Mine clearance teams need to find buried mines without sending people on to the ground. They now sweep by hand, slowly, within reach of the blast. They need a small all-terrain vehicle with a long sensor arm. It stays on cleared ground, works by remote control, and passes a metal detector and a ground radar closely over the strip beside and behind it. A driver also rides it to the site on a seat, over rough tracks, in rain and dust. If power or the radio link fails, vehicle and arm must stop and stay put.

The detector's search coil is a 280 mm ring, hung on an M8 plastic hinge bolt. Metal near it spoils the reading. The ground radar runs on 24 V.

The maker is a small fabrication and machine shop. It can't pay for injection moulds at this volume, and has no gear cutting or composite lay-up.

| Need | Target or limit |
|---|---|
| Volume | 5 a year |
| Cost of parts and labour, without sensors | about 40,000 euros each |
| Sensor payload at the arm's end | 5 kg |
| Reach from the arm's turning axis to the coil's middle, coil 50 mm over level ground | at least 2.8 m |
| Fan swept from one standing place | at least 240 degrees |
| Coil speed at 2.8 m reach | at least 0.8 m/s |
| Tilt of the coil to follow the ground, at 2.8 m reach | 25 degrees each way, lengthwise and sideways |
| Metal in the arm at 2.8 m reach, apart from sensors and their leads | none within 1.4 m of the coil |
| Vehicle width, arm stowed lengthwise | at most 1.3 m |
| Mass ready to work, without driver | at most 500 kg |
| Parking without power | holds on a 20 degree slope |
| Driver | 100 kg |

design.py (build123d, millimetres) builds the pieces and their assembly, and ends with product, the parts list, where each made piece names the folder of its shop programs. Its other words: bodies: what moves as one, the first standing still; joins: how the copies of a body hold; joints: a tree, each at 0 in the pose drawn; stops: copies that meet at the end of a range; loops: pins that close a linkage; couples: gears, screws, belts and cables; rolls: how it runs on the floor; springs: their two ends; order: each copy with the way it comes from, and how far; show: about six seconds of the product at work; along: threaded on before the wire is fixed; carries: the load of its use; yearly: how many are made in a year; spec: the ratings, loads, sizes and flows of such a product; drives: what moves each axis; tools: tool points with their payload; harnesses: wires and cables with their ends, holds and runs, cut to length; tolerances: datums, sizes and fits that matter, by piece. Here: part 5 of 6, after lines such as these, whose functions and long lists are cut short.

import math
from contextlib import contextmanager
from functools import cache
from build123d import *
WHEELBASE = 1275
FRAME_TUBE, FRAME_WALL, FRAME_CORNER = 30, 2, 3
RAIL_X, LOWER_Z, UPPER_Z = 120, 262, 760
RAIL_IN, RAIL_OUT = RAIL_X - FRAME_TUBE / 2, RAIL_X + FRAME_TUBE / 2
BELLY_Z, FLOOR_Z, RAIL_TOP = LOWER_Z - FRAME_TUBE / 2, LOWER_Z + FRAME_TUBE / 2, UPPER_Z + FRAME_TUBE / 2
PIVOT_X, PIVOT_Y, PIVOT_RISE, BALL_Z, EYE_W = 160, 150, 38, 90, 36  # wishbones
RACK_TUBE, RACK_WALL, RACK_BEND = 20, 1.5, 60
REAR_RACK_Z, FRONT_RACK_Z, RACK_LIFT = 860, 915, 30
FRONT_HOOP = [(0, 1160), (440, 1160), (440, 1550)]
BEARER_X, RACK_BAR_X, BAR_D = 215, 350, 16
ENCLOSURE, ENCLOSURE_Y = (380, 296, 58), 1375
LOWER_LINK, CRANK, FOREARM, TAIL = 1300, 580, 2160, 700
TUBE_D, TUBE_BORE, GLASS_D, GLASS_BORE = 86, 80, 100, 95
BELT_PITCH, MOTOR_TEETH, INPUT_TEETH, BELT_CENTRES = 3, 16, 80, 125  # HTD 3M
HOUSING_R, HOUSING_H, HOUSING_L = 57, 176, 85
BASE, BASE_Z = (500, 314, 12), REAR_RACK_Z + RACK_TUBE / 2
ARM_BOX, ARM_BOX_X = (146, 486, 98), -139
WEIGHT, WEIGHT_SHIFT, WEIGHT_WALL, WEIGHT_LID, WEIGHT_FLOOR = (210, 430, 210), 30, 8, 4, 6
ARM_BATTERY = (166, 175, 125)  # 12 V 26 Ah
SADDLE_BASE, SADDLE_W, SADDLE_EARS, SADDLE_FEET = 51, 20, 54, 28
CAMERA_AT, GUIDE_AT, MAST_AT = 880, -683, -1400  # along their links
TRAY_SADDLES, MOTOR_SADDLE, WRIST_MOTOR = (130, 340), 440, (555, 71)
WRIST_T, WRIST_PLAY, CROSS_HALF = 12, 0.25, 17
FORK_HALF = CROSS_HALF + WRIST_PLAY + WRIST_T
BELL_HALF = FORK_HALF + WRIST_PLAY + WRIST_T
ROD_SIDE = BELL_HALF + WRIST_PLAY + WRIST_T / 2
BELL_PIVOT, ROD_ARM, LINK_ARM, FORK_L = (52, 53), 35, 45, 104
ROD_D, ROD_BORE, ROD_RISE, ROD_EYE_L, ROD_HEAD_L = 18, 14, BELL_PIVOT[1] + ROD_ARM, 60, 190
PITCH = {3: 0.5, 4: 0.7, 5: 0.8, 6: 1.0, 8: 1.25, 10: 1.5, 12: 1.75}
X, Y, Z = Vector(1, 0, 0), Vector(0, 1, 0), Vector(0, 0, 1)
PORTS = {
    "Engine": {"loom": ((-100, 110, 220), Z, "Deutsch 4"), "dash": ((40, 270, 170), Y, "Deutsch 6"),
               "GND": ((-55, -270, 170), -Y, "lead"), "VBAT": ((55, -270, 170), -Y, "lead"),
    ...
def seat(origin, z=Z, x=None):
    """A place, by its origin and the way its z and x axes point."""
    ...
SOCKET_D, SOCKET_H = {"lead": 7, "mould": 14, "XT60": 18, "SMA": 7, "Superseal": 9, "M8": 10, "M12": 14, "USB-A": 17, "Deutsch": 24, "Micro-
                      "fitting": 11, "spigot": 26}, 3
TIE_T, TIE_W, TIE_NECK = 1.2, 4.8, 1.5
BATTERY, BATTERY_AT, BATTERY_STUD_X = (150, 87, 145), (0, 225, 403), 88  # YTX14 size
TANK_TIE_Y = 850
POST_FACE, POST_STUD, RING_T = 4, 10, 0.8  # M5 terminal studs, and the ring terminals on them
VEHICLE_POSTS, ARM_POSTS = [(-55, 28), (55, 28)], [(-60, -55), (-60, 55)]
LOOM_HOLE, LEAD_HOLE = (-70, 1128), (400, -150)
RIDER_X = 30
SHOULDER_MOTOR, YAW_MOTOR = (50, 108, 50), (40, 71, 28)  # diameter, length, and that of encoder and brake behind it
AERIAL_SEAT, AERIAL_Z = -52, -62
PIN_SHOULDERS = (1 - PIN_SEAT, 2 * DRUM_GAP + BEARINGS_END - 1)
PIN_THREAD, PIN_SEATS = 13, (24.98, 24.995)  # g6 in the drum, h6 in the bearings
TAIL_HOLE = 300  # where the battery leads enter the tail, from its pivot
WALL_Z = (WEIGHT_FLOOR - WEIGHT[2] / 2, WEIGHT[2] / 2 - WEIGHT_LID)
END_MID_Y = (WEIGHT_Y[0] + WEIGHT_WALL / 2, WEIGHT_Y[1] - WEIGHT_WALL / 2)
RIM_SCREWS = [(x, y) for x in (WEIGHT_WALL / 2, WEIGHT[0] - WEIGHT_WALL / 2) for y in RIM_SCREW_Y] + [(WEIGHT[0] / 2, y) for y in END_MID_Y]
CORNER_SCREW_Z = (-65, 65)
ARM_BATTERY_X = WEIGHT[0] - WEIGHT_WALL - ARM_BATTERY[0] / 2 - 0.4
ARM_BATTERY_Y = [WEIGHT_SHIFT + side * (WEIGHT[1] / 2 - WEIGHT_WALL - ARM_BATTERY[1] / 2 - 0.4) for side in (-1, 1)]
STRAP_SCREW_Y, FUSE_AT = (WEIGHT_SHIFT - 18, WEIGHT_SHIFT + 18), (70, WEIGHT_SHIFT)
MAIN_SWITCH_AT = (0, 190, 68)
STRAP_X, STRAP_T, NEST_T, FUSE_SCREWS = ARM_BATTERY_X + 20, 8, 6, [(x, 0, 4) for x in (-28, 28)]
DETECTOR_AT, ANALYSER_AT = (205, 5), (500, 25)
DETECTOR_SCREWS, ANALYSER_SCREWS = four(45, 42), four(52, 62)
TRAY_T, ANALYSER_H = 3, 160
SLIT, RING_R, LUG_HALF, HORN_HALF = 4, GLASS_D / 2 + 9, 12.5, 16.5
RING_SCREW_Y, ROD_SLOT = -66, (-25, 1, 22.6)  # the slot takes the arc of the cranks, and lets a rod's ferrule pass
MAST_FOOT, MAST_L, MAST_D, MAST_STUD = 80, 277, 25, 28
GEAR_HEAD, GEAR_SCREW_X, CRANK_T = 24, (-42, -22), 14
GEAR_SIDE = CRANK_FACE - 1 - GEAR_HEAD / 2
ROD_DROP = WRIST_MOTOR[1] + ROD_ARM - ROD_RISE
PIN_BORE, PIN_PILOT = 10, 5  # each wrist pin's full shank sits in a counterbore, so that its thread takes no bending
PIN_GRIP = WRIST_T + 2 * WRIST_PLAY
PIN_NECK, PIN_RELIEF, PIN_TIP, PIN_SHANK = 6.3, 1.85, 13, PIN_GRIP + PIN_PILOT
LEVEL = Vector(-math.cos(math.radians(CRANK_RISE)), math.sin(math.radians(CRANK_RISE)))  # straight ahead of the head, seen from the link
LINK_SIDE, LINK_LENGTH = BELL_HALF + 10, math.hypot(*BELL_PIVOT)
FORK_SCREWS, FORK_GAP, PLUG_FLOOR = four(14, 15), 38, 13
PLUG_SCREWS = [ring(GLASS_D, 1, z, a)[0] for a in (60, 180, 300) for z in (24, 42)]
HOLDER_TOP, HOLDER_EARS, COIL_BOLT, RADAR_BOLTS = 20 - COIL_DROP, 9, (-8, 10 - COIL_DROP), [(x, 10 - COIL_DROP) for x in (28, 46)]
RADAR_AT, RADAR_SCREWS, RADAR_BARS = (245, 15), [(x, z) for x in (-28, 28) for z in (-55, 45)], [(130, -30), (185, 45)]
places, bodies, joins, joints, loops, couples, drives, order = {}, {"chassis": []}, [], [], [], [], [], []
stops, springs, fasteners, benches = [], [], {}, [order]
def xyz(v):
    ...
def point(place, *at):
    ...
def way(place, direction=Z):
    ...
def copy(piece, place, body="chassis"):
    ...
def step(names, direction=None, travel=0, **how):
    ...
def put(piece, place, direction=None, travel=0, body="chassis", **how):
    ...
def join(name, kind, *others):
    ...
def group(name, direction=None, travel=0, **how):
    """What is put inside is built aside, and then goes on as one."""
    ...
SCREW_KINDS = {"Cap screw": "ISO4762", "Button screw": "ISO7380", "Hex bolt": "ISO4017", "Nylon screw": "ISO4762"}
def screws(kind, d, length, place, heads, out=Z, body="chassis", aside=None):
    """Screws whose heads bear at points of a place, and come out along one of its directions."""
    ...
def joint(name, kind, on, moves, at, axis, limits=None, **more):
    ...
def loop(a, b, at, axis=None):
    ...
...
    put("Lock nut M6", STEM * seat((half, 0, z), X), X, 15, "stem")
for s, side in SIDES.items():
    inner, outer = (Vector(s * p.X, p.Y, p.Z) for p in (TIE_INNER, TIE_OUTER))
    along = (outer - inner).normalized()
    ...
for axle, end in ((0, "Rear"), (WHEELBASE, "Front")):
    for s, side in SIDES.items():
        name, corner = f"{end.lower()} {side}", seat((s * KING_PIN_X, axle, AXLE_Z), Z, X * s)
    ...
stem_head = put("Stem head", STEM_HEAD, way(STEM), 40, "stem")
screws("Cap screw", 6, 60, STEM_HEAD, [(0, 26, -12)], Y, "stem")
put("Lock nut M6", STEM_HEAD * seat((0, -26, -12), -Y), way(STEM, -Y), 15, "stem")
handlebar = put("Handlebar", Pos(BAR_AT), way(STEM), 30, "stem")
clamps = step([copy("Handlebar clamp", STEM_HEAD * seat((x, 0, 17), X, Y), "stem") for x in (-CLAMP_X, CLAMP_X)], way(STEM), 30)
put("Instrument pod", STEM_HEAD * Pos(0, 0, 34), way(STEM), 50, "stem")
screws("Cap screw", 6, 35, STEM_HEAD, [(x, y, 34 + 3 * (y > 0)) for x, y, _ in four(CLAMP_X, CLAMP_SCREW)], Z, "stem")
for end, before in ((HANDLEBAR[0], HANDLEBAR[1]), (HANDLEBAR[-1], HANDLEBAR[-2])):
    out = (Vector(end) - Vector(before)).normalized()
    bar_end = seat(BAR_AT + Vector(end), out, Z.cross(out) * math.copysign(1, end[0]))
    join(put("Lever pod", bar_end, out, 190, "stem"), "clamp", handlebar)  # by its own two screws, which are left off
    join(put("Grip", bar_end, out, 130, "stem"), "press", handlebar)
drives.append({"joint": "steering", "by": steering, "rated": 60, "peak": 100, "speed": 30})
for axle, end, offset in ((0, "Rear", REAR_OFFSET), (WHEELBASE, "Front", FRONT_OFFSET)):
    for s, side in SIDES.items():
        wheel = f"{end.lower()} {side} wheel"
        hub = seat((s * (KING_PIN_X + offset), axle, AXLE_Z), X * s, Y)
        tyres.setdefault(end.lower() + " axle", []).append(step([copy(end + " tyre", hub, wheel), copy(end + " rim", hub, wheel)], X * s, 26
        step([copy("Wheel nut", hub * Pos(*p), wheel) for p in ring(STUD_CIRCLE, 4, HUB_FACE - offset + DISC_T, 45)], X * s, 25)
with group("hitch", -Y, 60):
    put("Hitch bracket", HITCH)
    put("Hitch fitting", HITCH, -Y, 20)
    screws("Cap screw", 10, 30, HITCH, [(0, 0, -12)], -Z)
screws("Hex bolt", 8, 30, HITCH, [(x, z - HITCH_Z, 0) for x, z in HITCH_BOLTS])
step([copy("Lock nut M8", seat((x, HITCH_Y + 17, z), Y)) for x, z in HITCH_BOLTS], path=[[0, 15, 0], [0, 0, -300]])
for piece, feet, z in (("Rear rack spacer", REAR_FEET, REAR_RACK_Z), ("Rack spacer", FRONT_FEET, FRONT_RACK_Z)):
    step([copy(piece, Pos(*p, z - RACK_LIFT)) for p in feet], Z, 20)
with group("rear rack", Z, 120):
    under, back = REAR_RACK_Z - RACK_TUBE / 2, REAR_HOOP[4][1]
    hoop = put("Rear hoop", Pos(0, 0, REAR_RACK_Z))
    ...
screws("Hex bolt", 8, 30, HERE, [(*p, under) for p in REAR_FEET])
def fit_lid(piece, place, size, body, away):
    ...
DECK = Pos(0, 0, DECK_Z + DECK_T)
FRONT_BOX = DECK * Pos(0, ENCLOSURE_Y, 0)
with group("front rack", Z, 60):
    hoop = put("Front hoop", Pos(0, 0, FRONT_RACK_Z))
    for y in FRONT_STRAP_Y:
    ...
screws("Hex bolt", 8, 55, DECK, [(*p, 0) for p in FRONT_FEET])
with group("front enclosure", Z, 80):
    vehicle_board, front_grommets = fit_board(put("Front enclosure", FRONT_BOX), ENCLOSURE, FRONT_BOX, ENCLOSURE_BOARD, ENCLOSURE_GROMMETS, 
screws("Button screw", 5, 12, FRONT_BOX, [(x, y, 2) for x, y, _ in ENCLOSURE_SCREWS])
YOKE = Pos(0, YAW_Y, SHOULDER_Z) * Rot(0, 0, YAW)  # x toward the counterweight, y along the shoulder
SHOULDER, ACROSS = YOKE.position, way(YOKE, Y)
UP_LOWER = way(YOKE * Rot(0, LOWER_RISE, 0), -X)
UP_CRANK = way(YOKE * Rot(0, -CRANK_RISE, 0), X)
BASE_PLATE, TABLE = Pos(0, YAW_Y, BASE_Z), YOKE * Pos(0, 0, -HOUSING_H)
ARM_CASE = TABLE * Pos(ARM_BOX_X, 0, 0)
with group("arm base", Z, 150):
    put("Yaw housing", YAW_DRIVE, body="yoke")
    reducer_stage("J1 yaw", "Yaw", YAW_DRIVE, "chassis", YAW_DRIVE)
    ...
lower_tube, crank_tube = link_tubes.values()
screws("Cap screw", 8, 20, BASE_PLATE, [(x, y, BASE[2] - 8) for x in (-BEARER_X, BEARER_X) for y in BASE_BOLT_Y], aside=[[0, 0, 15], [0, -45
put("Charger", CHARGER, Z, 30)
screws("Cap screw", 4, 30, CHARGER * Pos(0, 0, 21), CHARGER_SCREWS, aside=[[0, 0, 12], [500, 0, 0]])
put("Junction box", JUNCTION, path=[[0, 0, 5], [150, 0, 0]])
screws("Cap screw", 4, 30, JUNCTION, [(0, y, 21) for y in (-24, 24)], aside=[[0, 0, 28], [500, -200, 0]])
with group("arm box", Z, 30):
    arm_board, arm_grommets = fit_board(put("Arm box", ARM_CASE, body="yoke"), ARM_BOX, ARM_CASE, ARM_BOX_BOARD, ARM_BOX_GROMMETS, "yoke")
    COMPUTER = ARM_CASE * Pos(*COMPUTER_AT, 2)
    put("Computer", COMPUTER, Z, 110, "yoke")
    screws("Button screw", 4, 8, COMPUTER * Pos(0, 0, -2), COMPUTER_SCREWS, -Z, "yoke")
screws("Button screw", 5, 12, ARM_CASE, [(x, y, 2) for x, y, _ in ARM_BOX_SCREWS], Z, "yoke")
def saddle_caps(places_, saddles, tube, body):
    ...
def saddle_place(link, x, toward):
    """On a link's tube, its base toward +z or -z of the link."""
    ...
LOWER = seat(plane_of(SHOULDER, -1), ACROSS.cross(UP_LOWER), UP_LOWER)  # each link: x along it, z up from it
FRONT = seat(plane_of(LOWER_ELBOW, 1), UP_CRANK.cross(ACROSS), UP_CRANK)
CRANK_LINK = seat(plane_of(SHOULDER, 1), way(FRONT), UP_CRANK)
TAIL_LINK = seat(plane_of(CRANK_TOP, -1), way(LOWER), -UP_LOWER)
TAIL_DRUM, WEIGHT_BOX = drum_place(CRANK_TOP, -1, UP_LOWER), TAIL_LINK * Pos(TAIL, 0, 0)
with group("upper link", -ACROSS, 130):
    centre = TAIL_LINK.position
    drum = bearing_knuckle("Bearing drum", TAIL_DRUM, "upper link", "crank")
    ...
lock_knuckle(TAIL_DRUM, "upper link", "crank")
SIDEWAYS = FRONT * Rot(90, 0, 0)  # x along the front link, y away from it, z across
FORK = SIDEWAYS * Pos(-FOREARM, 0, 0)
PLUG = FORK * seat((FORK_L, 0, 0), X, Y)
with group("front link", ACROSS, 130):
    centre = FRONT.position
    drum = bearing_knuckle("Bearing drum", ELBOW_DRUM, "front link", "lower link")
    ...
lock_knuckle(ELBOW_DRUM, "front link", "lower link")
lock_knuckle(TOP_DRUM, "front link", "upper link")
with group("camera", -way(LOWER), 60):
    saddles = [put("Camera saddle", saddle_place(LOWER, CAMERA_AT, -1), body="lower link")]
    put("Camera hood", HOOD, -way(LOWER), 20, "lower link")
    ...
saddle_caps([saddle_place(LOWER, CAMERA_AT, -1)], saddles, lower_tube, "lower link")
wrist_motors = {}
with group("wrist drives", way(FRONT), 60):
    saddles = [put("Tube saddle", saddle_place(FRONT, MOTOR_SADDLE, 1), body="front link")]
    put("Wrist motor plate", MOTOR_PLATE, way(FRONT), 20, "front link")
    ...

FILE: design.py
saddle_caps([saddle_place(FRONT, MOTOR_SADDLE, 1)], saddles, front_tube, "front link")

TRAY = FRONT * Pos(0, 0, -SADDLE_BASE)
DETECTOR, ANALYSER = (TRAY * Pos(*p, -TRAY_T) for p in (DETECTOR_AT, ANALYSER_AT))
with group("instruments", -way(FRONT), 60):
    put("Instrument tray", TRAY, body="front link")
    saddles = step([copy("Tube saddle", saddle_place(FRONT, x, -1), "front link") for x in TRAY_SADDLES], way(FRONT), 20)
    screws("Button screw", 5, 12, TRAY, [(x, y, -TRAY_T) for x in TRAY_SADDLES for y in (-SADDLE_FEET, SADDLE_FEET)], -Z, "front link")
    for piece, place, pattern in (("Detector controller", DETECTOR, DETECTOR_SCREWS), ("Radar analyser", ANALYSER, ANALYSER_SCREWS)):
        put(piece, place, -way(FRONT), 20, "front link")
        screws("Button screw", 4, 10, place * Pos(0, 0, TRAY_T), pattern, Z, "front link")
saddle_caps([saddle_place(FRONT, x, -1) for x in TRAY_SADDLES], saddles, front_tube, "front link")

for piece, x, t in (("Rod guide", GUIDE_AT, WRIST_T), ("Mast collar", MAST_AT, 20)):
    collar = FRONT * seat((x - t / 2, 0, 0), X, Y)
    join(put(piece, collar, -UP_CRANK, FOREARM + x, "front link"), "clamp", glass_tube)
    screws("Nylon screw", 5, 25, collar, [(LUG_HALF, RING_SCREW_Y, t / 2)], X, "front link")
put("Lead mast", FRONT * Pos(MAST_AT, 0, MAST_FOOT), way(FRONT), 25, "front link")

# ---------------------------------------------------------------- wrist and sensor head
HEAD = seat(FORK.position, Z, way(YOKE, -X))


def wrist_pin(place, at, out, body):
    """A shouldered pin whose counterbore begins at a point of a place. It carries no pull, and is locked with a drop of cyanoacrylate."""
    put("Wrist pin", place * seat(Vector(at) + out * PIN_GRIP, out), way(place, out), 25, body)


rod_ends = {s: (FORK * Pos(BELL_PIVOT[0], ROD_RISE, s * ROD_SIDE), SIDEWAYS * Pos(WRIST_MOTOR[0], WRIST_MOTOR[1] + ROD_ARM, s * ROD_SIDE)) for s in SIDES}
for s, side in SIDES.items():
    (eye, top), push_rod = rod_ends[s], f"{side} push rod"
    with group(push_rod, path=[xyz(UP_CRANK * (GUIDE_AT - WRIST_MOTOR[0])), xyz(way(FRONT) * 60)]):
        shaft = put("Push rod", eye * seat((ROD_EYE_L + 8, 0, 0), X), body=push_rod)
        join(put("Rod ferrule", eye * seat((ROD_EYE_L, 0, 0), X), -UP_CRANK, 50, push_rod), "glue", shaft)
        join(put("Rod ferrule", top * seat((-ROD_HEAD_L, -ROD_DROP, 0), -X), UP_CRANK, 50, push_rod), "glue", shaft)
    put("Rod head", top, UP_CRANK, 20, push_rod)
    put("Rod eye", eye, -UP_CRANK, 20, push_rod)
    wrist_pin(top, (0, 0, s * (BELL_HALF - ROD_SIDE)), Z * s, f"{side} wrist crank")

with group("wrist", -UP_CRANK, 60):
    put("Wrist plug", PLUG, body="front link")
    put("Wrist fork", FORK, -UP_CRANK, 20, "front link")
    screws("Nylon screw", 6, 25, PLUG * Pos(0, 0, PLUG_FLOOR), FORK_SCREWS, Z, "front link")
for x, y, z in PLUG_SCREWS:
    screws("Nylon screw", 5, 16, PLUG, [(x, y, z)], Vector(x, y, 0).normalized(), "front link")
with group("head", -Z, 50):
    holder = put("Coil holder", HEAD, body="head")
    put("Wrist cross", HEAD, Z, 25, "wrist cross")
    for s in SIDES:
        wrist_pin(HEAD, (s * CROSS_HALF, 0, 0), X * s, "wrist cross")
    coil = put("Search coil", HEAD, -Z, 40, "head")
    screws("Nylon screw", 8, 110, HEAD, [(COIL_BOLT[0], BELL_HALF + 7, COIL_BOLT[1])], Y, "head")
    put("Nylon nut", HEAD * seat((COIL_BOLT[0], -BELL_HALF - 7, COIL_BOLT[1]), -Y), way(HEAD, -Y), 15, "head")
    RADAR = HEAD * Pos(RADAR_AT[0], 0, RADAR_AT[1])
    for s in SIDES:
        put("Radar cheek", HEAD * Pos(0, s * (BELL_HALF + 3), 0), way(HEAD, Y * s), 20, "head")
        if s < 0:
            step([copy("Radar aerial", RADAR, "head"), *(copy("Radar bar", HEAD * seat((x, 0, z), Y), "head") for x, z in RADAR_BARS)], way(HEAD, Y), 20)
        heads = RADAR_BOLTS + RADAR_BARS + [(RADAR_AT[0] + x, RADAR_AT[1] + z) for x, z in RADAR_SCREWS]
        screws("Nylon screw", 5, 16, HEAD, [(x, s * (BELL_HALF + 6), z) for x, z in heads], Y * s, "head")
for s in SIDES:
    wrist_pin(FORK, (0, 0, s * CROSS_HALF), Z * s, "wrist cross")
joint("J4 wrist pitch", "hinge", "front link", "wrist cross", HEAD.position, ACROSS, [-45, 45])
joint("J5 wrist roll", "hinge", "wrist cross", "head", HEAD.position, way(HEAD, X), [-30, 30])
# Both motors work on each wrist axis, 3 N m each: alike for pitch, opposed for roll. One is listed with each axis,
# and the controller keeps pitch and roll together within the cranks' 70 degrees
drives.append({"joint": "J4 wrist pitch", "by": wrist_motors[-1], "with": "J5 wrist roll", "rated": 6, "peak": 10, "speed": 60, "brake": True})
drives.append({"joint": "J5 wrist roll", "by": wrist_motors[1], "with": "J4 wrist pitch", "rated": 6, "peak": 10, "speed": 60, "brake": True})

for s, side in SIDES.items():
    bell, link, push_rod, crank = (f"{side} {part}" for part in ("bell crank", "ball link", "push rod", "wrist crank"))
    out, pivot = way(FORK) * s, Vector(*BELL_PIVOT)
    eye, top = rod_ends[s]
    put(f"{side.title()} bell crank", FORK * Pos(*BELL_PIVOT, s * (BELL_HALF - WRIST_T / 2)), way(FRONT), 70, bell)
    wrist_pin(FORK, (*BELL_PIVOT, s * FORK_HALF), Z * s, "front link")
    low = LEVEL * LINK_ARM + Z * (s * LINK_SIDE)
    balls = [(FORK * seat(p, Z * s), body) for p, body in ((low, "head"), (low + pivot, bell))]
    step([copy("Ball link", FORK * seat(low, Z, pivot), link), *(copy("Link ball", *ball) for ball in balls)], out, 20)
    for place, body in balls:
        screws("Nylon screw", 4, 30, place, [(0, 0, 10)], Z, body)
    wrist_pin(eye, (0, 0, s * (BELL_HALF - ROD_SIDE)), Z * s, bell)
    joint(bell, "hinge", "front link", bell, point(FORK, *BELL_PIVOT, s * (BELL_HALF - WRIST_T / 2)), ACROSS, [-70, 70])
    joint(link, "ball", bell, link, balls[1][0].position, way(FORK, pivot.normalized()), [-70, 70])
    loop(link, "head", balls[0][0].position)
    joint(crank, "hinge", "front link", crank, point(SIDEWAYS, *WRIST_MOTOR, s * GEAR_SIDE), ACROSS, [-70, 70])
    joint(push_rod, "hinge", crank, push_rod, top.position, ACROSS, [-70, 70])
    loop(push_rod, bell, eye.position, ACROSS)

# ---------------------------------------------------------------- counterweight, then the lids
weight_up = way(WEIGHT_BOX)
CORNERS = [(y, z) for y in END_MID_Y for z in CORNER_SCREW_Z]
step([copy("Weight end", WEIGHT_BOX * Pos(WEIGHT[0] / 2, y, 0), "upper link") for y in END_MID_Y], -UP_LOWER, 20)
screws("Button screw", 4, 16, WEIGHT_BOX, [(0, *p) for p in CORNERS], -X, "upper link")
put("Weight back", WEIGHT_BOX * Pos(WEIGHT[0] - WEIGHT_WALL, 0, 0), -UP_LOWER, 20, "upper link")
screws("Button screw", 4, 16, WEIGHT_BOX, [(WEIGHT[0], *p) for p in CORNERS], X, "upper link")
WEIGHT_BASE = WEIGHT_BOX * Pos(0, 0, WALL_Z[0])
put("Battery nest", WEIGHT_BASE, -weight_up, 20, "upper link")
put("Weight floor", WEIGHT_BASE * Pos(0, 0, -WEIGHT_FLOOR), -weight_up, 20, "upper link")
screws("Button screw", 4, 12, WEIGHT_BASE, [(*p, -WEIGHT_FLOOR) for p in RIM_SCREWS], -Z, "upper link")

FUSE = WEIGHT_BASE * Pos(*FUSE_AT, NEST_T)
put("Fuse holder", FUSE, weight_up, 210, "upper link")
screws("Button screw", 4, 16, FUSE, FUSE_SCREWS, Z, "upper link")
step([copy("Arm battery", WEIGHT_BASE * Pos(ARM_BATTERY_X, y, 0), "upper link") for y in ARM_BATTERY_Y], weight_up, 210)
MAIN_SWITCH = WEIGHT_BOX * seat(MAIN_SWITCH_AT, -X, Z)
put("Main switch", MAIN_SWITCH, UP_LOWER, 40, "upper link")
put("Main switch nut", MAIN_SWITCH * Pos(0, 0, -WEIGHT_WALL - 3), body="upper link", path=[xyz(UP_LOWER * -30), xyz(weight_up * 60)])
STRAP = WEIGHT_BASE * Pos(STRAP_X, 0, ARM_BATTERY[2])
put("Battery strap", STRAP, weight_up, 90, "upper link")
ties_step = len(order)
*_, last_under_lids = screws("Cap screw", 6, 140, STRAP, [(0, y, STRAP_T) for y in STRAP_SCREW_Y], Z, "upper link")
step([copy("Terminal nut", place * Pos(*p, ARM_BATTERY[2] + POST_FACE + RING_T), "upper link") for place in places["Arm battery"] for p in ARM_POSTS], weight_up, 15)
step([copy("Terminal nut", BATTERY_TOP * Pos(*p, POST_FACE + 2 * RING_T)) for p in VEHICLE_POSTS], path=[[0, 0, 22], [0, -65, 0], [-300, 0, 0]])
put("Weight lid", WEIGHT_BOX * Pos(0, 0, WALL_Z[1]), weight_up, 20, "upper link")
screws("Button screw", 4, 12, WEIGHT_BOX, [(*p, WEIGHT[2] / 2) for p in RIM_SCREWS], Z, "upper link")
fit_lid("Arm box lid", ARM_CASE, ARM_BOX, "yoke", way(YOKE, -X))
fit_lid("Enclosure lid", FRONT_BOX, ENCLOSURE, "chassis", Z)


# ================================================================ wiring
# Rails: 12 V from alternator (25 A) and starter battery, by the fuse box's switch: a 30 A fuse to the vehicle board (22 A with all on), 20 A to the charger,
#   which works only above 13.2 V, and 10 A to the fan and its thermoswitch.
#   24 V from the counterweight's two batteries, by a 30 A fuse and the main switch there, to the arm board (27 A with all on). The charger's 5 A pass the
#   yaw axis and J7 to J12 of that board, and reach the batteries by a 7.5 A fuse, ahead of the main switch.
#   On each board: VM behind a 40 A relay, which closes after a precharge. Each axis has a fuse for its bridge (J2, J3 3 A; J4, J5 10 A; J6 7.5 A),
#   and one of 3 A for brake, ignition or tail lamp; AUX (3 A) feeds computer, radios and sensors, and 5 V (2 A) logic and encoders.
# Arm board: J2, J3 wrist motors and J9 sensors by the arm loom; J4 crank, J5 lower link and J6 yaw. All five motors have brakes and absolute
#   encoders (SSI), so nothing is homed. J7 charge and stop loop; J8 computer.
# Vehicle board: J2 throttle, J3 gear selector, J4 steering and tail lamp, J6 brake and its magnet, all four with a potentiometer; J5 headlamps, ignition
#   and starter relay; J7 stop loop; J8, J9 radios; J11 the rider's thumb levers.
# The stop button has three contacts: one in each board's stop loop, and one in the ignition. An open loop drops the relay and, apart from that, the gate
#   that enables bridges and brakes. So do the watchdog, a lost radio link and a lost supply: the engine stops, and the springs close the vehicle's brake and the arm's five.
# The seat switch lies in the arm board's loop too, and opens under a driver. That board then stays off until it is switched on afresh.
# Camera, analyser and detector each have a USB line to the computer, which also supplies the first and the last.
FREE_LENGTHS = {
    "Chassis loom": [155, 155, 165, 130, 90, 100, 145, 105, 78, 155, 205, 155, 260, 280, 285, 170, 155, 195, 240, 190, 295, 345, 145, 205, 510, 305, 230, 310, 505, 245, 580, 90, 240],
    "Earth lead": [135],
    "Starter lead": [135],
    "Main feed": [59, 180, 65],
    "Charger feed": [210, 125, 650, 215],
    "Charger cable": [82],
    "Left switch cable": [260],
    "Right switch cable": [260],
    "Dash cable": [270, 315, 285],
    "Rider cable": [310, 130],
    "Left radio line": [760],
    "Left deck coax": [290],
    "Right radio line": [490],
    "Right deck coax": [290],
    "Rod aerial coax": [260, 245],
    "Fuel hose": [93],
    "Top hose": [700],
    "Bottom hose": [635],
    "Rear brake hoses": [430, 325, 135, 425, 115, 425],
    "Front brake hoses": [505, 230, 385, 135, 500, 115, 500],
    "Yaw twist": [515],
    "Yaw drive": [340, 168],
    "Lower link drive": [270],
    "Near aerial coax": [215, 250, 140],
    "Crank drive": [190],
    "Far aerial coax": [215, 250, 355],
    "Host lead": [160],
    "Battery cable": [69, 85, 210, 470, 114, 440, 555, 250, 90, 80],
    "Fuse lead": [135],
    "Switch lead": [340],
    "Battery link": [400],
    "Arm loom": [375, 340, 155, 105, 100, 115, 105, 590, 192, 262, 344, 560, 360, 315, 335, 345, 165, 205, 545],
    "Coil lead": [405, 519, 482, 185, 118, 274, 385],
    "Radar leads": [130, 130, 695, 434, 680, 1135],
}
harnesses, tube_ties = [], {}


def harness(name, ends, holds, runs, wires=(), cables=(), after=last_under_lids, later=()):
    """Runs are (cover, ends, holds and points in turn); each stretch gets its free length. Later ends and holds wait until the lids go on."""
    for key in later:
        {**ends, **holds}[key]["after"] = last_under_lids
    lengths, laid = iter(FREE_LENGTHS.get(name, ())), []
    for cover, *stations in runs:
        via = []
        for station in stations[:-1]:
            via += [station, next(lengths, 0)] if isinstance(station, str) else [xyz(station)]
        laid.append({"via": [*via, stations[-1]], **({"cover": cover} if cover else {})})
    harnesses.append({"name": name, "after": after, "ends": ends, "holds": holds, "runs": laid, "wires": list(wires), "cables": list(cables)})


def port(piece, name="lead", number=1):
    (at, out, kind), place = PORTS[piece][name], places[piece][number - 1]
    return {"on": f"{piece}-{number}", "by": kind.replace("spigot", "fitting"), "at": xyz(point(place, *(Vector(at) + out * SOCKET_H))), "out": xyz(way(place, out))}


def terminal(on, kind, place, at, out):
    stud = {"row": xyz(way(place))} if kind.startswith("ring") else {}
    return {"on": on, "by": kind, "at": xyz(point(place, *at)), "out": xyz(way(place, out)), **stud}


def plug(board, ref):
    return {"board": board, "ref": ref, "fitted_in_place": True, "keyed": "numbered sleeve"}


def hold(place, at, along, tie=None):
    """A cable tie round a piece, or a loose breakout."""
    return {"at": xyz(point(place, *at)), "along": xyz(way(place, along)), **({"tie": tie} if tie else {})}


def body_of(name):
    return next(body for body, names in bodies.items() if name in names)


def strapped(link, x, angle, tube, d, bundle, along=X):
    """A double-loop tie round a tube on the link's x axis; the bundle lies at an angle from y toward z."""
    crossed = along.X == 0
    piece, place = f"{('Tube', 'Swivel')[crossed]} tie {d}x{bundle}", link * Rot(angle, 0, 0) * seat((x, 0, 0), X, Y)
    tube_ties[piece] = (d, bundle, crossed)
    name = join(copy(piece, place, body_of(tube)), "tie", tube)
    order.insert(ties_step, {"put": [name], "in_place": "tied"})
    return {"by": name, "at": xyz(point(place, (d + bundle) / 2 + TIE_NECK, 0, 0)), "along": xyz(way(link, along))}


def mounted(place, at, up, along, on, bundle):
    """A cable tie on a mount that is stuck to a flat face."""
    foot = place * seat(at, up, along)
    name = join(copy("Tie mount", foot, body_of(on)), "glue", on)
    order.insert(ties_step, {"put": [name], "from": xyz(way(foot)), "travel": 6})
    return hold(foot, (0, 0, 4.6 + bundle / 2), X, name)


def through(place, *points):
    return [point(place, *p) for p in points]


def ready_made(kind, d, start, end, amps=0.1):
    return {"kind": kind, "d": d, "from": start, "to": end, "amps": amps}


def axis_wires(n, board, motor, size, amps, brake=0, potentiometer=False):
    """From the plug of a board's nth axis to its motor, its encoder (two twisted pairs) or potentiometer, and its brake."""
    fine = "AWG26 flex "
    pins = [(f"M{n}A", 1, size + " red", amps), (f"M{n}B", 6, size + " black", amps), ("+5V", 7, fine + "orange", 0.1), ("GND", 8, fine + "grey", 0.1)]
    signals = [(f"POT{n}", 9, "green")] if potentiometer else [(f"CLK{n}P", 4, "green"), (f"CLK{n}N", 5, "yellow"), (f"DATA{n}P", 10, "brown"), (f"DATA{n}N", 11, "blue")]
    pins += [(net, pin, fine + colour, 0.02) for net, pin, colour in signals]
    pins += [(f"FUSED{n}", 2, THIN + "violet", brake), (f"BRAKE{n}", 3, THIN + "white", brake)] * bool(brake)
    return [[net, f"{board}.{pin}", f"{motor}.{k}", wire, load] for k, (net, pin, wire, load) in enumerate(pins, 1)]


# ---------------------------------------------------------------- vehicle
def under_rail(side, y):
    return hold(HERE, (side * RAIL_X, y, UPPER_Z - 23), -Y, upper_rail[side])


def beside_rail(y, along):
    return hold(HERE, (2.6 - RAIL_IN, y, UPPER_Z), along, upper_rail[-1])


def battery_post(k, out):
    return terminal(vehicle_battery, "ring M5", BATTERY_TOP, (*VEHICLE_POSTS[k], POST_FACE), out)


THIN, LAMP_WIRE, POWER, BRACE = "AWG24 flex ", "AWG20 flex ", "AWG12 silicone ", places["Frame brace"][1]  # the last wire bears 38 A
harness(
    "Chassis loom",
    {**{f"J{k}": plug(vehicle_board, f"J{k}") for k in range(1, 8)}, "button": port("Stop button"), "steering": port("Steering gearmotor"), "throttle": port("Throttle servo"),
     "gear": port("Actuator body"), "brake": port("Brake actuator"), "engine": port("Engine", "loom"), "fan": port("Radiator"), "left": port("Headlamp"),
     "right": port("Headlamp", number=2), "tail": port("Tail lamp"), "feed": port("Fuse box", "loom"), "fanfeed": port("Fuse box", "fan"), "arm": port("Junction box", "stop"),
     "seat": {**port("Seat"), "after": pitman}},  # plugged in before the rear rack covers it
    {"box": hold(FRONT_BOX, (-70, -125, 23), -Y), "east": hold(FRONT_BOX, (10, -70, 35), -X), "deck": hold(HERE, (-70, 1175, 945), -Y),
     "under": hold(HERE, (-70, 1128, 830), -Z), "nose": beside_rail(1380, Y), "r60": beside_rail(60, -Y), "rear": beside_rail(-105, -Y),
     "plate": mounted(BASE_PLATE, (236, -32, BASE[2]), Z, -X, "Base plate-1", 3.4),
     **{f"r{y}": under_rail(-1, y) for y in (1000, TANK_TIE_Y, 600, 330)}, "brace": mounted(BRACE, (0, FRAME_TUBE / 2, -45), Y, -X, braces[1], 11.5)},
    [*((None, f"J{k}", "box") for k in (2, 3, 4)), *((None, f"J{k}", "east") for k in (1, 5, 6, 7)), ("tape", "east", "box"),
     ("braid", "box", "deck", (-70, 1130, 925), "under", (-90, 1110, 790), (-90, 1060, 735), "r1000", "r850", "r600", "r330", (-96, 230, 740), "r60", "rear"),
     ("sleeve", "button", (-130, 1205, 945), "deck"), ("sleeve", "steering", (-90, 1090, 705), "r1000"), ("sleeve", "engine", (-110, 760, 680), "r850"),
     ("sleeve", "throttle", (-110, 680, 690), "r600"), ("sleeve", "gear", (-135, 675, 575), (-125, 670, 700), "r600"),
     ("sleeve", "brake", (295, 480, 510), (240, 400, 510), (190, 310, 475), "brace"), (None, "feed", (185, 275, 510), "brace"), (None, "fanfeed", (175, 200, 455), (195, 255, 455), "brace"),
     ("sleeve", "brace", (0, 285, 470), (-90, 290, 510), (-95, 275, 690), "r330"),
     ("sleeve", "under", (-80, 1160, 800), (-90, 1200, 800), (-90, 1225, 760), "nose"), ("sleeve", "nose", (-85, 1455, 700), (-80, 1465, 630), "fan"),
     ("sleeve", "nose", (-95, 1460, 735), (-200, 1490, 735), "left"), ("sleeve", "nose", (-60, 1470, 730), (200, 1490, 735), "right"),
     ("sleeve", "rear", (-90, -185, 735), (-40, -250, 715), "tail"), ("sleeve", "rear", (-70, -150, 765), (45, -150, 765), (75, -150, 800), (100, -160, 838),
                                                                             (250, -172, 838), (295, -200, 870), "plate", "arm"),
     ("sleeve", "rear", (-75, -142, 775), (-45, -145, 800), (-23, -112, 817), "seat")],
    [["VBAT", "feed.2", "J1.2", POWER + "red", 22], ["GND", "feed.1", "J1.1", POWER + "black", 22],
     *axis_wires(1, "J2", "throttle", "AWG22 flex", 0.7, potentiometer=True), *axis_wires(2, "J3", "gear", "AWG20 flex", 2.5, potentiometer=True),
     *axis_wires(3, "J4", "steering", "AWG16 flex", 7.5, potentiometer=True), *axis_wires(5, "J6", "brake", "AWG18 flex", 2.5, 0.5, potentiometer=True),
     ["M4A", "J5.1", "left.1", "AWG18 silicone yellow", 5], ["GND", "J5.8", "left.2", "AWG18 silicone black", 5],
     ["M4A", "left.1", "right.1", "AWG18 silicone yellow", 2.5], ["GND", "left.2", "right.2", "AWG18 silicone black", 2.5],
     ["FUSED3", "J4.2", "tail.1", LAMP_WIRE + "red", 0.4], ["BRAKE3", "J4.3", "tail.2", LAMP_WIRE + "black", 0.4],
     ["FAN", "fanfeed.1", "fan.1", "AWG16 flex blue", 6.7], ["GND", "fanfeed.2", "fan.2", "AWG16 flex black", 6.7],
     ["FUSED4", "J5.2", "button.1", LAMP_WIRE + "red", 2], ["IGNITION", "button.2", "engine.1", LAMP_WIRE + "red", 2],
     ["BRAKE4", "J5.3", "engine.2", LAMP_WIRE + "white", 0.4], ["GND", "J5.12", "engine.3", LAMP_WIRE + "black", 2],
     ["+5V", "J7.3", "button.5", THIN + "orange", 0.3], ["STOP", "J7.4", "button.6", THIN + "white", 0.3],
     ["ARM 5V", "arm.1", "button.3", THIN + "brown", 0.3], ["ARM SEAT", "button.4", "seat.1", THIN + "violet", 0.3],
     ["ARM STOP", "seat.2", "arm.2", THIN + "grey", 0.3]],
    after=last_on_frame, later=[*(f"J{k}" for k in range(1, 8)), "button", "arm"])
for k, (name, net, colour) in enumerate((("Earth lead", "GND", "black"), ("Starter lead", "VBAT", "red"))):
    harness(name, {"post": battery_post(k, Y), "engine": port("Engine", net)}, {}, [(None, "post", "engine")],
            [[net, "post.1", "engine.1", "10 mm2 flex " + colour, 25]])
harness("Main feed", {"plus": battery_post(1, X), "minus": battery_post(0, X), "box": port("Fuse box", "in")}, {"brace": mounted(BRACE, (0, FRAME_TUBE / 2, 55), Y, X, braces[1], 11.2)},
        [(None, "plus", "brace"), (None, "minus", (30, 250, 580), "brace"), ("sleeve", "brace", "box")],
        [["VBAT", "plus.1", "box.1", "AWG10 silicone red", 43], ["GND", "minus.1", "box.2", "AWG10 silicone black", 43]])
harness(
    "Charger feed", {"feed": port("Fuse box", "charger"), "charger": port("Charger", "in")},
    {"rail": under_rail(1, 80), "rear": under_rail(1, -38), "rack": hold(HERE, (RACK_BAR_X, -240, REAR_RACK_Z + 11), Y, bars[1])},
    [(None, "feed", (155, 170, 705), "rail", "rear", (200, -120, 760), (390, -150, 790), (*LEAD_HOLE, 835), (428, -240, 878), (390, -295, 878), "rack", (335, -125, 888), "charger")],
    [["VBAT", "feed.2", "charger.2", "AWG12 silicone red", 14], ["GND", "feed.1", "charger.1", "AWG12 silicone black", 14]], after=last_on_frame, later=["rack", "charger"])
harness("Charger cable", {"charger": port("Charger", "out"), "box": port("Junction box", "charge")}, {}, [(None, "charger", "box")],
        cables=[{"kind": "2x1 black cable", "d": 6.4, "from": "charger", "to": "box", "cores": [["CHARGE", "1", "1", "brown", 5], ["GND", "2", "3", "blue", 5]]}])
for k, side in enumerate(SIDES.values(), 1):
    harness(f"{side.title()} switch cable", {"pod": port("Lever pod", number=3 - k), "dash": port("Instrument pod", side)}, {}, [(None, "pod", "dash")],
            cables=[ready_made("4x0.25 black cable", 5, "pod", "dash", 0.5)])
harness("Dash cable", {"dash": port("Instrument pod", "dash"), "engine": {**port("Engine", "dash"), "fitted_in_place": True}},
        {"rack": strapped(Pos(0, FRONT_HOOP[0][1], FRONT_RACK_Z), 70, 180, "Front hoop-1", RACK_TUBE, 6, -Z), "post": hold(HERE, (RAIL_X, 1106, 640), -Z, posts[1, WHEELBASE - PIVOT_Y])},
        [(None, "dash", (55, 1130, 1085), (70, 1160, 1010), "rack", (75, 1135, 860), (88, 1080, 760), "post", (80, 1030, 500), "engine")],
        cables=[ready_made("6x0.34 black flex cable", 6, "dash", "engine", 0.5)])
harness("Rider cable", {"dash": port("Instrument pod", "rider"), "board": plug(vehicle_board, "J11")},
        {"floor": mounted(FRONT_BOX, (RIDER_X + 5, -100, 2), Z, Y, "Front enclosure-1", 5)},
        [(None, "dash", (22, 1125, 1090), (26, 1160, 990), point(FRONT_BOX, RIDER_X, -155, 23), "floor", point(FRONT_BOX, 65, -35, 42), "board")],
        cables=[{"kind": "4x0.25 black flex cable", "d": 5, "from": "board", "to": "dash",
                 "cores": [[net, str(pin), str(pin), colour, 0.03] for pin, (net, colour) in enumerate((("+5V", "brown"), ("GND", "white"), ("THUMB1", "green"), ("THUMB2", "yellow")), 1)]}])
for k, (s, side) in enumerate(SIDES.items(), 1):
    ref, cores = (("J9", ["AUX", "GND"]), ("J8", ["AUX", "GND", "TXD", "RXD"]))[s < 0]
    inside = [(70, 118, 35), (-140, 115, 23), (-150, -70, 23)] if s < 0 else [(145, 50, 30), (150, -70, 23)]
    harness(f"{side.title()} radio line", {"board": plug(vehicle_board, ref), "radio": port("Deck radio", "line", k)}, {},
            [("sleeve", "board", *through(FRONT_BOX, *inside, (s * 190, -110, 23), (s * 350, -115, 10)), "radio")],
            [[net, f"board.{pin}", f"radio.{pin}", THIN + colour, 0.3] for pin, (net, colour) in enumerate(zip(cores, ("red", "black", "green", "white")), 1)])
    harness(f"{side.title()} deck coax", {"radio": port("Deck radio", SIDES[-s], k), "aerial": port("Modem aerial", number=k)}, {},
            [(None, "radio", point(DECK, s * 327, 1565, 14), point(DECK, s * 294, 1500, 8), "aerial")], cables=[ready_made("black coax", 3, "radio", "aerial")])
harness("Rod aerial coax", {"radio": port("Deck radio", "right", 2), "aerial": port("Whip aerial")}, {"rack": mounted(DECK, (200, 1545, 0), Z, -X, "Front deck-1", 3)},
        [(None, "radio", point(DECK, 360, 1585, 22), "rack", point(DECK, 40, 1560, 5), "aerial")], cables=[ready_made("black coax", 3, "radio", "aerial")])

# ---------------------------------------------------------------- fuel, coolant and brake fluid; hose clips and banjo bolts are left off


def hose(kind, d, start, end):
    return {"kind": f"black {kind} hose", "d": d, "from": start, "to": end}


harness("Fuel hose", {"tank": port("Fuel tank", "tap"), "engine": port("Engine", "fuel")}, {}, [(None, "tank", "engine")],
        cables=[hose("NBR fuel", 11, "tank", "engine")], after=last_on_frame)
for name, side, route in (("Top hose", "hot", [(-52, 1080, 625), (-25, 1250, 635), (65, 1400, 680)]), ("Bottom hose", "cold", [(-76, 1150, 505), (-80, 1340, 450)])):
    harness(name, {"engine": port("Engine", side), "radiator": port("Radiator", side)}, {}, [(None, "engine", *route, "radiator")],
            cables=[hose("EPDM coolant", 26, "engine", "radiator")], after=last_on_frame)


def brake_hoses(end, axle, z, master, holds, feed, tee):
    """From a master cylinder to a tee, and past the posts ahead of an axle to both its calipers."""
    ends, runs = {"master": master, "tee": {"by": "splice", "at": xyz(tee), "along": xyz(-X)}}, [(None, "master", *feed, "tee")]
    for k, (s, side) in enumerate(SIDES.items(), 1):
        ends[side] = port(end + " hub carrier", "hose", k)
        holds[side + "_post"] = mounted(HERE, (s * RAIL_X, axle + PIVOT_Y - FRAME_TUBE / 2, z), -Y, X * s, posts[s, axle + PIVOT_Y], 7)
        runs.append((None, "tee", side + "_post", (s * 205, axle + 88, 440), (s * 300, axle + 72, 340), side))
    harness(end + " brake hoses", ends, holds, runs, cables=[hose("PTFE brake", 7, *pair) for pair in (("master", "tee"), ("tee", "left"), ("tee", "right"))])


brake_hoses("Rear", 0, 485, port("Master cylinder", "hose"), {"rail": mounted(HERE, (RAIL_X, 222, FLOOR_Z), Z, -X, lower_rail[1], 7)},
            [(238, 480, 310), (205, 380, 295), (180, 260, 283), "rail", (65, 170, 315), (80, 110, 420)], (10, 122, 478))
# The right lever works the front brakes; the Bowden cable from the left one to the pedal is left off
brake_hoses("Front", WHEELBASE, 570, port("Lever pod", "hose"),
            {"rack": strapped(Pos(0, FRONT_HOOP[0][1], FRONT_RACK_Z), 84, 180, "Front hoop-1", RACK_TUBE, 7, -Z),
             "down": hold(HERE, (RAIL_IN - 4, WHEELBASE - PIVOT_Y, 700), -Z, posts[1, WHEELBASE - PIVOT_Y])},
            [(180, 985, 1140), (150, 1090, 1110), (100, 1145, 1010), "rack", (82, 1128, 860), "down", (95, 1200, 600), (80, 1340, 585)], (10, 1395, 578))


# ---------------------------------------------------------------- arm base
MOTOR_LINE, BRAKE_D = TABLE * seat((0, 0, HOUSING_H - BELT_CENTRES), Z, Y), SHOULDER_MOTOR[0] - 4


def grommet(y):
    """Out of the arm box, toward the yaw axis."""
    return through(ARM_CASE, (55, y, 62), (78, y, 62))


harness("Yaw twist", {"board": plug(arm_board, "J7"), "box": port("Junction box", "arm")}, {},
        [(None, "board", point(ARM_CASE, 0, -8, 76), *grommet(0), *through(TABLE, (-15, 0, 58), (0, 0, 25), (0, 0, -116), (20, 2, -145), (85, 0, -145)), "box")],
        [["CHARGE", "board.1", "box.1", "AWG18 silicone red", 5], ["GND", "board.2", "box.2", "AWG18 silicone black", 5],
         ["+5V", "board.3", "box.3", "AWG24 silicone brown", 0.3], ["STOP", "board.4", "box.4", "AWG24 silicone grey", 0.3]])
harness("Yaw drive", {"board": plug(arm_board, "J6"), "motor": port("Yaw motor")}, {"under": mounted(ARM_CASE, (-20, 62, 0), -Z, Y, "Arm box-1", 7)},
        [("sleeve", "board", *through(ARM_CASE, (-25, 20, 80), (25, -35, 75), (30, -43, 12), (26, -38, -12), (0, -5, -20)), "under", point(TABLE, -122, 92, -12), point(TABLE, -70, 118, -26), "motor")],
        axis_wires(5, "board", "motor", "AWG18 silicone", 6, 0.3))
for k, (s, name, n) in enumerate(((-1, "Lower link drive", 4), (1, "Crank drive", 3)), 1):
    harness(name, {"board": plug(arm_board, f"J{n + 1}"), "motor": port("Shoulder motor", number=k)}, {},
            [("sleeve", "board", point(ARM_CASE, -15, 35 + s * 50, 80), *grommet(s * 73), "motor")], axis_wires(n, "board", "motor", "AWG16 silicone", 8.4, 0.3))
    inside = [(25, -152, 62)] if s < 0 else [(25, 115, 85), (20, -40, 85)]
    harness(f"{('Near', 'Far')[s > 0]} aerial coax", {"aerial": port("Modem aerial", number=k + 2), "computer": port("Computer", ("near", "far")[s > 0])},
            {"side": mounted(YOKE, (HOUSING_R, s * 180, -80), X, -Z, f"Shoulder housing-{k}", 4),
             "motor": strapped(MOTOR_LINE, s * 140, 90, f"Shoulder motor-{k}", SHOULDER_MOTOR[0], 4, Y)},
            [(None, "aerial", *through(YOKE, (20, s * 178, 66), (58, s * 180, 25)), "side", *through(TABLE, (75, s * 170, 25), (105, s * 145, 45), (70, s * 140, 80)), "motor",
              *grommet(s * 140)[::-1], *through(ARM_CASE, *inside), "computer")], cables=[ready_made("black coax", 4, "aerial", "computer")])
harness("Host lead", {"board": plug(arm_board, "J8"), "computer": port("Computer", "host")}, {}, [(None, "board", *through(ARM_CASE, (20, -20, 70), (-25, -60, 76)), "computer")],
        [[net, f"board.{pin}", f"computer.{pin}", THIN + colour, 0.7] for pin, (net, colour) in enumerate((("AUX", "red"), ("GND", "black"), ("TXD", "green"), ("RXD", "white")), 1)])


# ---------------------------------------------------------------- along the links
def arm_post(battery, k, out):
    return terminal(f"Arm battery-{battery}", "ring M5", places["Arm battery"][battery - 1], (*ARM_POSTS[k], ARM_BATTERY[2] + POST_FACE), out)


def fuse_lead(x):
    return terminal("Fuse holder-1", "lead", FUSE, (x, 0, 30), Z)


def switch_tag(y):
    return terminal("Main switch-1", "lead", MAIN_SWITCH, (0, y, -32), -Z)


ARM_AMPS, CONDUIT_D = 27, 16
harness("Battery cable", {"board": plug(arm_board, "J1"), "charge": plug(arm_board, "J12"), "switch": switch_tag(-5), "minus": arm_post(1, 1, Y), "fuse": fuse_lead(-16)},
        {"box": hold(ARM_CASE, (-20, 45, 82), Y), "motor": strapped(MOTOR_LINE, 90, 90, "Shoulder motor-2", BRAKE_D, CONDUIT_D, -Y),
         "foot": strapped(CRANK_LINK, 260, -90, crank_tube, TUBE_D, CONDUIT_D), "top": strapped(CRANK_LINK, 370, -90, crank_tube, TUBE_D, CONDUIT_D),
         "tail": strapped(TAIL_LINK, 210, -90, tail_tube, TUBE_D, CONDUIT_D), "fork": hold(WEIGHT_BOX, (25, 5, 0), X)},
        [(None, "board", "box"), (None, "charge", "box"), ("sleeve", "box", point(ARM_CASE, 10, 95, 78), *grommet(106), "motor"),
         ("conduit 12", "motor", *through(YOKE, (130, 80, -90), (175, 65, 10)), "foot", "top", point(CRANK_LINK, 520, -60, -130), "tail"),
         ("sleeve", "tail", *through(TAIL_LINK, (280, 0, -62), (TAIL_HOLE, 0, -42), (330, 0, -15), (670, 0, 0)), "fork"),
         (None, "fork", *through(WEIGHT_BOX, (55, 40, 55), (70, 140, 68)), "switch"), (None, "fork", point(WEIGHT_BOX, 55, 15, 22), "minus"), (None, "fork", "fuse")],
        [["VBAT", "switch.1", "board.2", POWER + "red", ARM_AMPS], ["GND", "minus.1", "board.1", POWER + "black", ARM_AMPS], ["CHARGE", "charge.1", "fuse.1", "AWG18 silicone orange", 5]])
harness("Fuse lead", {"plus": arm_post(2, 0, -Y), "fuse": fuse_lead(14)}, {}, [(None, "plus", point(WEIGHT_BOX, 72, 42, 15), "fuse")], [["24V", "plus.1", "fuse.1", POWER + "red", ARM_AMPS]])

harness("Switch lead", {"fuse": fuse_lead(-2), "switch": switch_tag(5)}, {}, [(None, "fuse", *through(WEIGHT_BOX, (75, 35, 50), (90, 160, 75)), "switch")],
        [["24V", "fuse.1", "switch.1", POWER + "red", ARM_AMPS]])
harness("Battery link", {"a": arm_post(1, 0, X), "b": arm_post(2, 1, X)}, {}, [(None, "a", *through(WEIGHT_BOX, (105, -110, 35), (105, 170, 35)), "b")],
        [["12V", "a.1", "b.1", POWER + "blue", ARM_AMPS]])

harness(
    "Arm loom",
    {"J2": plug(arm_board, "J2"), "J3": plug(arm_board, "J3"), "J9": plug(arm_board, "J9"), "usb1": port("Computer", "camera"), "usb2": port("Computer", "radar"),
     "camera": port("Stereo camera"), "left": port("Wrist gearmotor"), "right": port("Wrist gearmotor", number=2), "power": port("Radar analyser", "power"),
     "data": port("Radar analyser", "data"), "usb3": port("Computer", "detector"), "detector": port("Detector controller", "data")},
    {"box": hold(ARM_CASE, (45, -106, 64), X), "motor": strapped(MOTOR_LINE, -90, 90, "Shoulder motor-1", BRAKE_D, 10, -Y),
     "root": strapped(LOWER, 240, 90, lower_tube, TUBE_D, 10), **{f"t{x}": strapped(LOWER, x, 150, lower_tube, TUBE_D, 9 if x > 680 else 10) for x in (420, 680, 1020)},
     "front": strapped(FRONT, 270, 180, front_tube, TUBE_D, 9), "top": mounted(ANALYSER, (75, -72, -45), -Y, X, "Radar analyser-1", 7.9)},
    [*(("sleeve", ref, *through(ARM_CASE, (-55, y, 84), (-40, -60, 85)), "box") for ref, y in (("J2", 140), ("J3", 110))),
     (None, "J9", *through(ARM_CASE, (10, -50, 70), (5, -90, 66)), "box"), *((None, end, point(ARM_CASE, -10, y, 82), "box") for end, y in (("usb1", -128), ("usb2", -105), ("usb3", -145))),
     ("braid", "box", point(ARM_CASE, 78, -106, 62), "motor", *through(YOKE, (85, -92, -75), (115, -90, 10), (55, -80, 95), (-60, -65, 105)), point(LOWER, 160, 0, 82), "root", "t420", "t680",
      point(LOWER, CAMERA_AT, -46, 34), "t1020", point(LOWER, 1190, -55, 50), point(FRONT, TRAY_SADDLES[0], -SADDLE_EARS - 14, -20), "front", *through(FRONT, (360, -52, 22), (450, -62, -35), (515, -58, -88)), "top"),
     (None, "t680", *through(LOWER, (770, -52, -40), (840, -45, -135)), "camera"),
     *(("grey sleeve", "top", *through(FRONT, (670, y - 15, -50), (665, y, 50)), end) for end, y in (("left", -20), ("right", 10))),
     ("grey sleeve", "top", point(TRAY, 675, -32, -28), "power"), (None, "top", point(TRAY, 700, -15, -30), "data"),
     (None, "front", *through(TRAY, (345, -72, 10), (380, -62, -170), (385, -20, -235), (365, 5, -150)), "detector")],
    [*axis_wires(1, "J2", "left", "AWG24 flex", 1, 0.1), *axis_wires(2, "J3", "right", "AWG24 flex", 1, 0.1),
     ["AUX", "J9.1", "power.1", THIN + "red", 0.7], ["GND", "J9.2", "power.3", THIN + "black", 0.7]],
    [ready_made("USB flex cable", 3.5, "usb1", "camera", 0.5), ready_made("USB flex cable", 3.5, "usb2", "data"), ready_made("USB flex cable", 3.5, "usb3", "detector", 0.6)])
COIL_TIES = (-330, -846, -1327, -1510, -1627, -1900)
harness("Coil lead", {"detector": port("Detector controller", "coil"), "coil": port("Search coil")},
        {f"t{-x}": strapped(FRONT, x, 5, glass_tube, GLASS_D, 5, -X) for x in COIL_TIES},
        [(None, "detector", point(FRONT, -160, 52, -50), "t330", point(FRONT, GUIDE_AT, ROD_SIDE + HORN_HALF + 4, 4), "t846", "t1327", point(FRONT, MAST_AT, RING_R + 4, 4), "t1510", "t1627", "t1900", point(HEAD, -20, -110, 55), "coil")],
        cables=[ready_made("2x0.25 screened grey flex cable", 5, "detector", "coil")])
ARCH = [(-1560, 15, 455), (-1720, 8, 530), (-1900, 3, 575), (-2100, 0, 555), (-2205, 0, 445)]  # a sleeve of corrugated tube keeps it up
harness("Radar leads", {**{side: port("Radar analyser", side) for side in SIDES.values()}, "aerial": port("Radar aerial")},
        {"split": hold(FRONT, (260, 76, -98), -X), "root": strapped(FRONT, -380, 90, glass_tube, GLASS_D, 8, -X), "tube": strapped(FRONT, -810, 90, glass_tube, GLASS_D, 8, -X),
         "mast": hold(FRONT, (MAST_AT, MAST_D / 2 + 7, MAST_FOOT + MAST_L - 12), Vector(-1, 0, 0.6).normalized(), "Lead mast-1")},
        [*((None, side, "split") for side in SIDES.values()),
         ("white ties", "split", *through(FRONT, (0, 76, -30), (-200, 40, 38)), "root", point(FRONT, GUIDE_AT, 0, RING_R + 6), "tube", "mast"),
         ("white conduit 10", "mast", *through(FRONT, *ARCH), "aerial")],
        cables=[ready_made("white coax", 4, side, "aerial") for side in SIDES.values()])
# ================================================================ the list of pieces
STEEL, ALLOY, SHEET, ACETAL, LAMINATE = "structural steel S355", "aluminium 6061-T6", "aluminium 5052-H32", "acetal (POM)", "phenolic laminate"
BLACK, GREEN, BLUE, WHITE, CARBON = "#1b1b1d paint", "#2f5446 plastic", "#3d8ff0 plastic", "#f1f1ee plastic", "#45464f plastic"
BRIGHT, DULL_BLACK = "#e4e2dc aluminium", "#202124 plastic"

MADE = [
    (STEEL, BLACK, ["Lower rail", "Upper rail", "Frame post", "Frame brace", "Cross tube", "Outrigger", "Rack beam", "Rear rack post", "Front rack post",
                    "Wishbone bracket", "Damper bracket", "Drive plate", "Engine plate", "Battery tray", "Battery rim", "Battery bar", "Hitch shelf", "Lower stem plate",
                    "Upper stem plate", "Grille", "Bumper hoop", "Bumper bar", "Handlebar", "Brake bracket",
                    "Rear hoop", "Front hoop", "Rack bar", "Grab rail", "Rack bearer", "Rear rack strap", "Front rack strap", "Lamp tab", "Cup plate",
                    "Seat rest", "Fuse box plate", "Aerial boom", "Arm beam", "Foot bar", "Lock pin"]),
    (STEEL, "zinc steel", ["Actuator post", "Spring seat", "Yaw dog"]),
    ("alloy steel 42CrMo4", "zinc steel", ["Steering stem"]),
    ("steel C45", "blackened steel", ["Input shaft", "Generator spacer", "Output flange"]),
    ("spring steel", BLACK, ["Brake spring", "Front suspension spring", "Rear suspension spring"]),
    ("stainless steel 303", "stainless steel", ["Pivot pin", "Inner spacer"]),
    (ALLOY, BRIGHT, ["Pitman arm", "Shift bracket", "Hitch bracket", "Hitch fitting", "Deck spacer", "Cover spacer", "Base plate", "Cable tube", "Yaw housing", "Turntable", "Motor plate",
                     "Bearing retainer", "Shaft spacer", "Shoulder housing", "Shoulder cover", "Output sleeve", "Output cap", "Link hub", "Tube end", "Tube ferrule", "Pin drum", "Bearing drum",
                     "End drum", "Drum cap", "Bearing spacer", "Forearm adapter", "Battery strap", "Tube saddle", "Instrument tray", "Wrist motor plate",
                     "Wrist crank", "Rod head", "Stop block", "Ferrule clamp"]),
    (ALLOY, BLACK, ["Stem head", "Handlebar clamp", "Rack spacer", "Rear rack spacer", "Weight front", "Weight back", "Weight end", "Weight floor", "Weight lid", "Saddle cap"]),
    (SHEET, BRIGHT, ["Arm box", "Arm box lid", "Heat shield"]),
    (SHEET, "#f3f3f0 paint", ["Front deck", "Front enclosure", "Enclosure lid"]),
    (SHEET, BLACK, ["Footwell", "Camera hood"]),
    ("HDPE", GREEN, ["Rear fender", "Front fender", "Tank cover"]),
    ("HDPE", "#2c2d31 plastic", ["Left side cover", "Right side cover"]),
    (ACETAL, "#2f7fd6 plastic", ["Rod guide", "Rod eye", "Left bell crank", "Right bell crank", "Wrist plug", "Wrist fork", "Wrist cross", "Coil holder", "Radar bar"]),
    (ACETAL, WHITE, ["Stem bush", "Bottle cup", "Battery nest", "Mast collar", "Lead mast", "Radar cheek"]),
    (LAMINATE, "#b9b487 plastic", ["Rod ferrule", "Wrist pin"]),
    ("PA12", WHITE, ["Belt cover", "Belt lid"]),
    ("FR4", "#1d6b3a plastic", ["Controller board"]),
]
pieces = {name: {"folder": name.lower().replace(" ", "_"), "material": material, "finish": finish} for material, finish, names in MADE for name in names}
pieces["Camera saddle"] = {**pieces["Tube saddle"], "finish": "#1b1b1d aluminium"}


def threads(d, mouths, depth, into=-Z, male=False, pitch=None):
    return [{"male": male, "d": d, "pitch": pitch or PITCH[d], "from": xyz(p), "to": xyz(Vector(p) + into * depth)} for p in mouths]


def post_threads(size, posts):
    return threads(5, [(*p, size[2] + POST_FACE) for p in posts], POST_STUD, Z, True)


def buy(what, finish, parts, material=None):
    """One bought unit: each of its parts with its grams, and its threads if it has any."""
    for name, (grams, *cut) in parts.items():
        pieces[name] = {"bought": what, "finish": finish, "grams": grams}
        if cut:
            pieces[name]["threads"] = sum(cut, [])
        if material:
            pieces[name]["material"] = material


# made pieces that screw together
for name, planned in {
    "Pivot pin": [*threads(20, [(0, 0, PIN_SHOULDERS[0] - PIN_THREAD)], PIN_THREAD - 2, Z, True, 1), *threads(20, [(0, 0, PIN_SHOULDERS[1] + PIN_THREAD)], PIN_THREAD - 2, -Z, True, 1)],
    "Wrist pin": threads(8, [(0, 0, -PIN_SHANK - PIN_RELIEF)], PIN_TIP - PIN_PILOT - PIN_RELIEF, male=True),
    "Rod ferrule": threads(6, [(0, 0, -2)], 12, male=True),
    "Lead mast": threads(12, [(0, 0, -3.15)], MAST_STUD - 3.15, male=True),
    "Mast collar": threads(12, [(0, MAST_FOOT, 10)], MAST_FOOT - GLASS_D / 2, -Y),
    "Rod eye": threads(6, [(ROD_EYE_L, 0, 0)], 16, -X),
    "Rod head": threads(6, [(-ROD_HEAD_L, -ROD_DROP, 0)], 16, X),
    "Wrist crank": threads(8, [(0, ROD_ARM, CRANK_T / 2 - PIN_PILOT)], CRANK_T - PIN_PILOT),
    **{f"{side.title()} bell crank": threads(8, [(0, ROD_ARM, s * (WRIST_T / 2 - PIN_PILOT))], WRIST_T - PIN_PILOT, Z * -s) for s, side in SIDES.items()},
    "Wrist cross": [t for d in (X, Y) for t in threads(8, [d * (CROSS_HALF - PIN_PILOT)], 2 * (CROSS_HALF - PIN_PILOT), -d)],
    "Battery tray": threads(6, [(s * BATTERY_STUD_X, 0, 0) for s in SIDES], 3),
    "Shoulder housing": threads(8, [(0, AERIAL_SEAT, AERIAL_Z)], 7, Y),
    "Wrist fork": [t for s in SIDES for t in threads(8, [(*BELL_PIVOT, s * (FORK_HALF - PIN_PILOT))], PIN_TIP + 2 - PIN_PILOT, Z * -s)],
}.items():
    pieces[name]["threads"] = planned

# Cap screws are of class 12.9, and steel screws in metal threads go in with medium thread lock
for name, (kind, d, length) in fasteners.items():
    if kind == "Nylon screw":
        buy(f"nylon socket screw M{d}x{length}", DULL_BLACK, {name: (round(d * d * length / 800, 1), threads(d, [(0, 0, 0)], length, male=True))}, "PA6")
    else:
        pieces[name] = {"bought": f"{SCREW_KINDS[kind]} M{d}x{length}"}
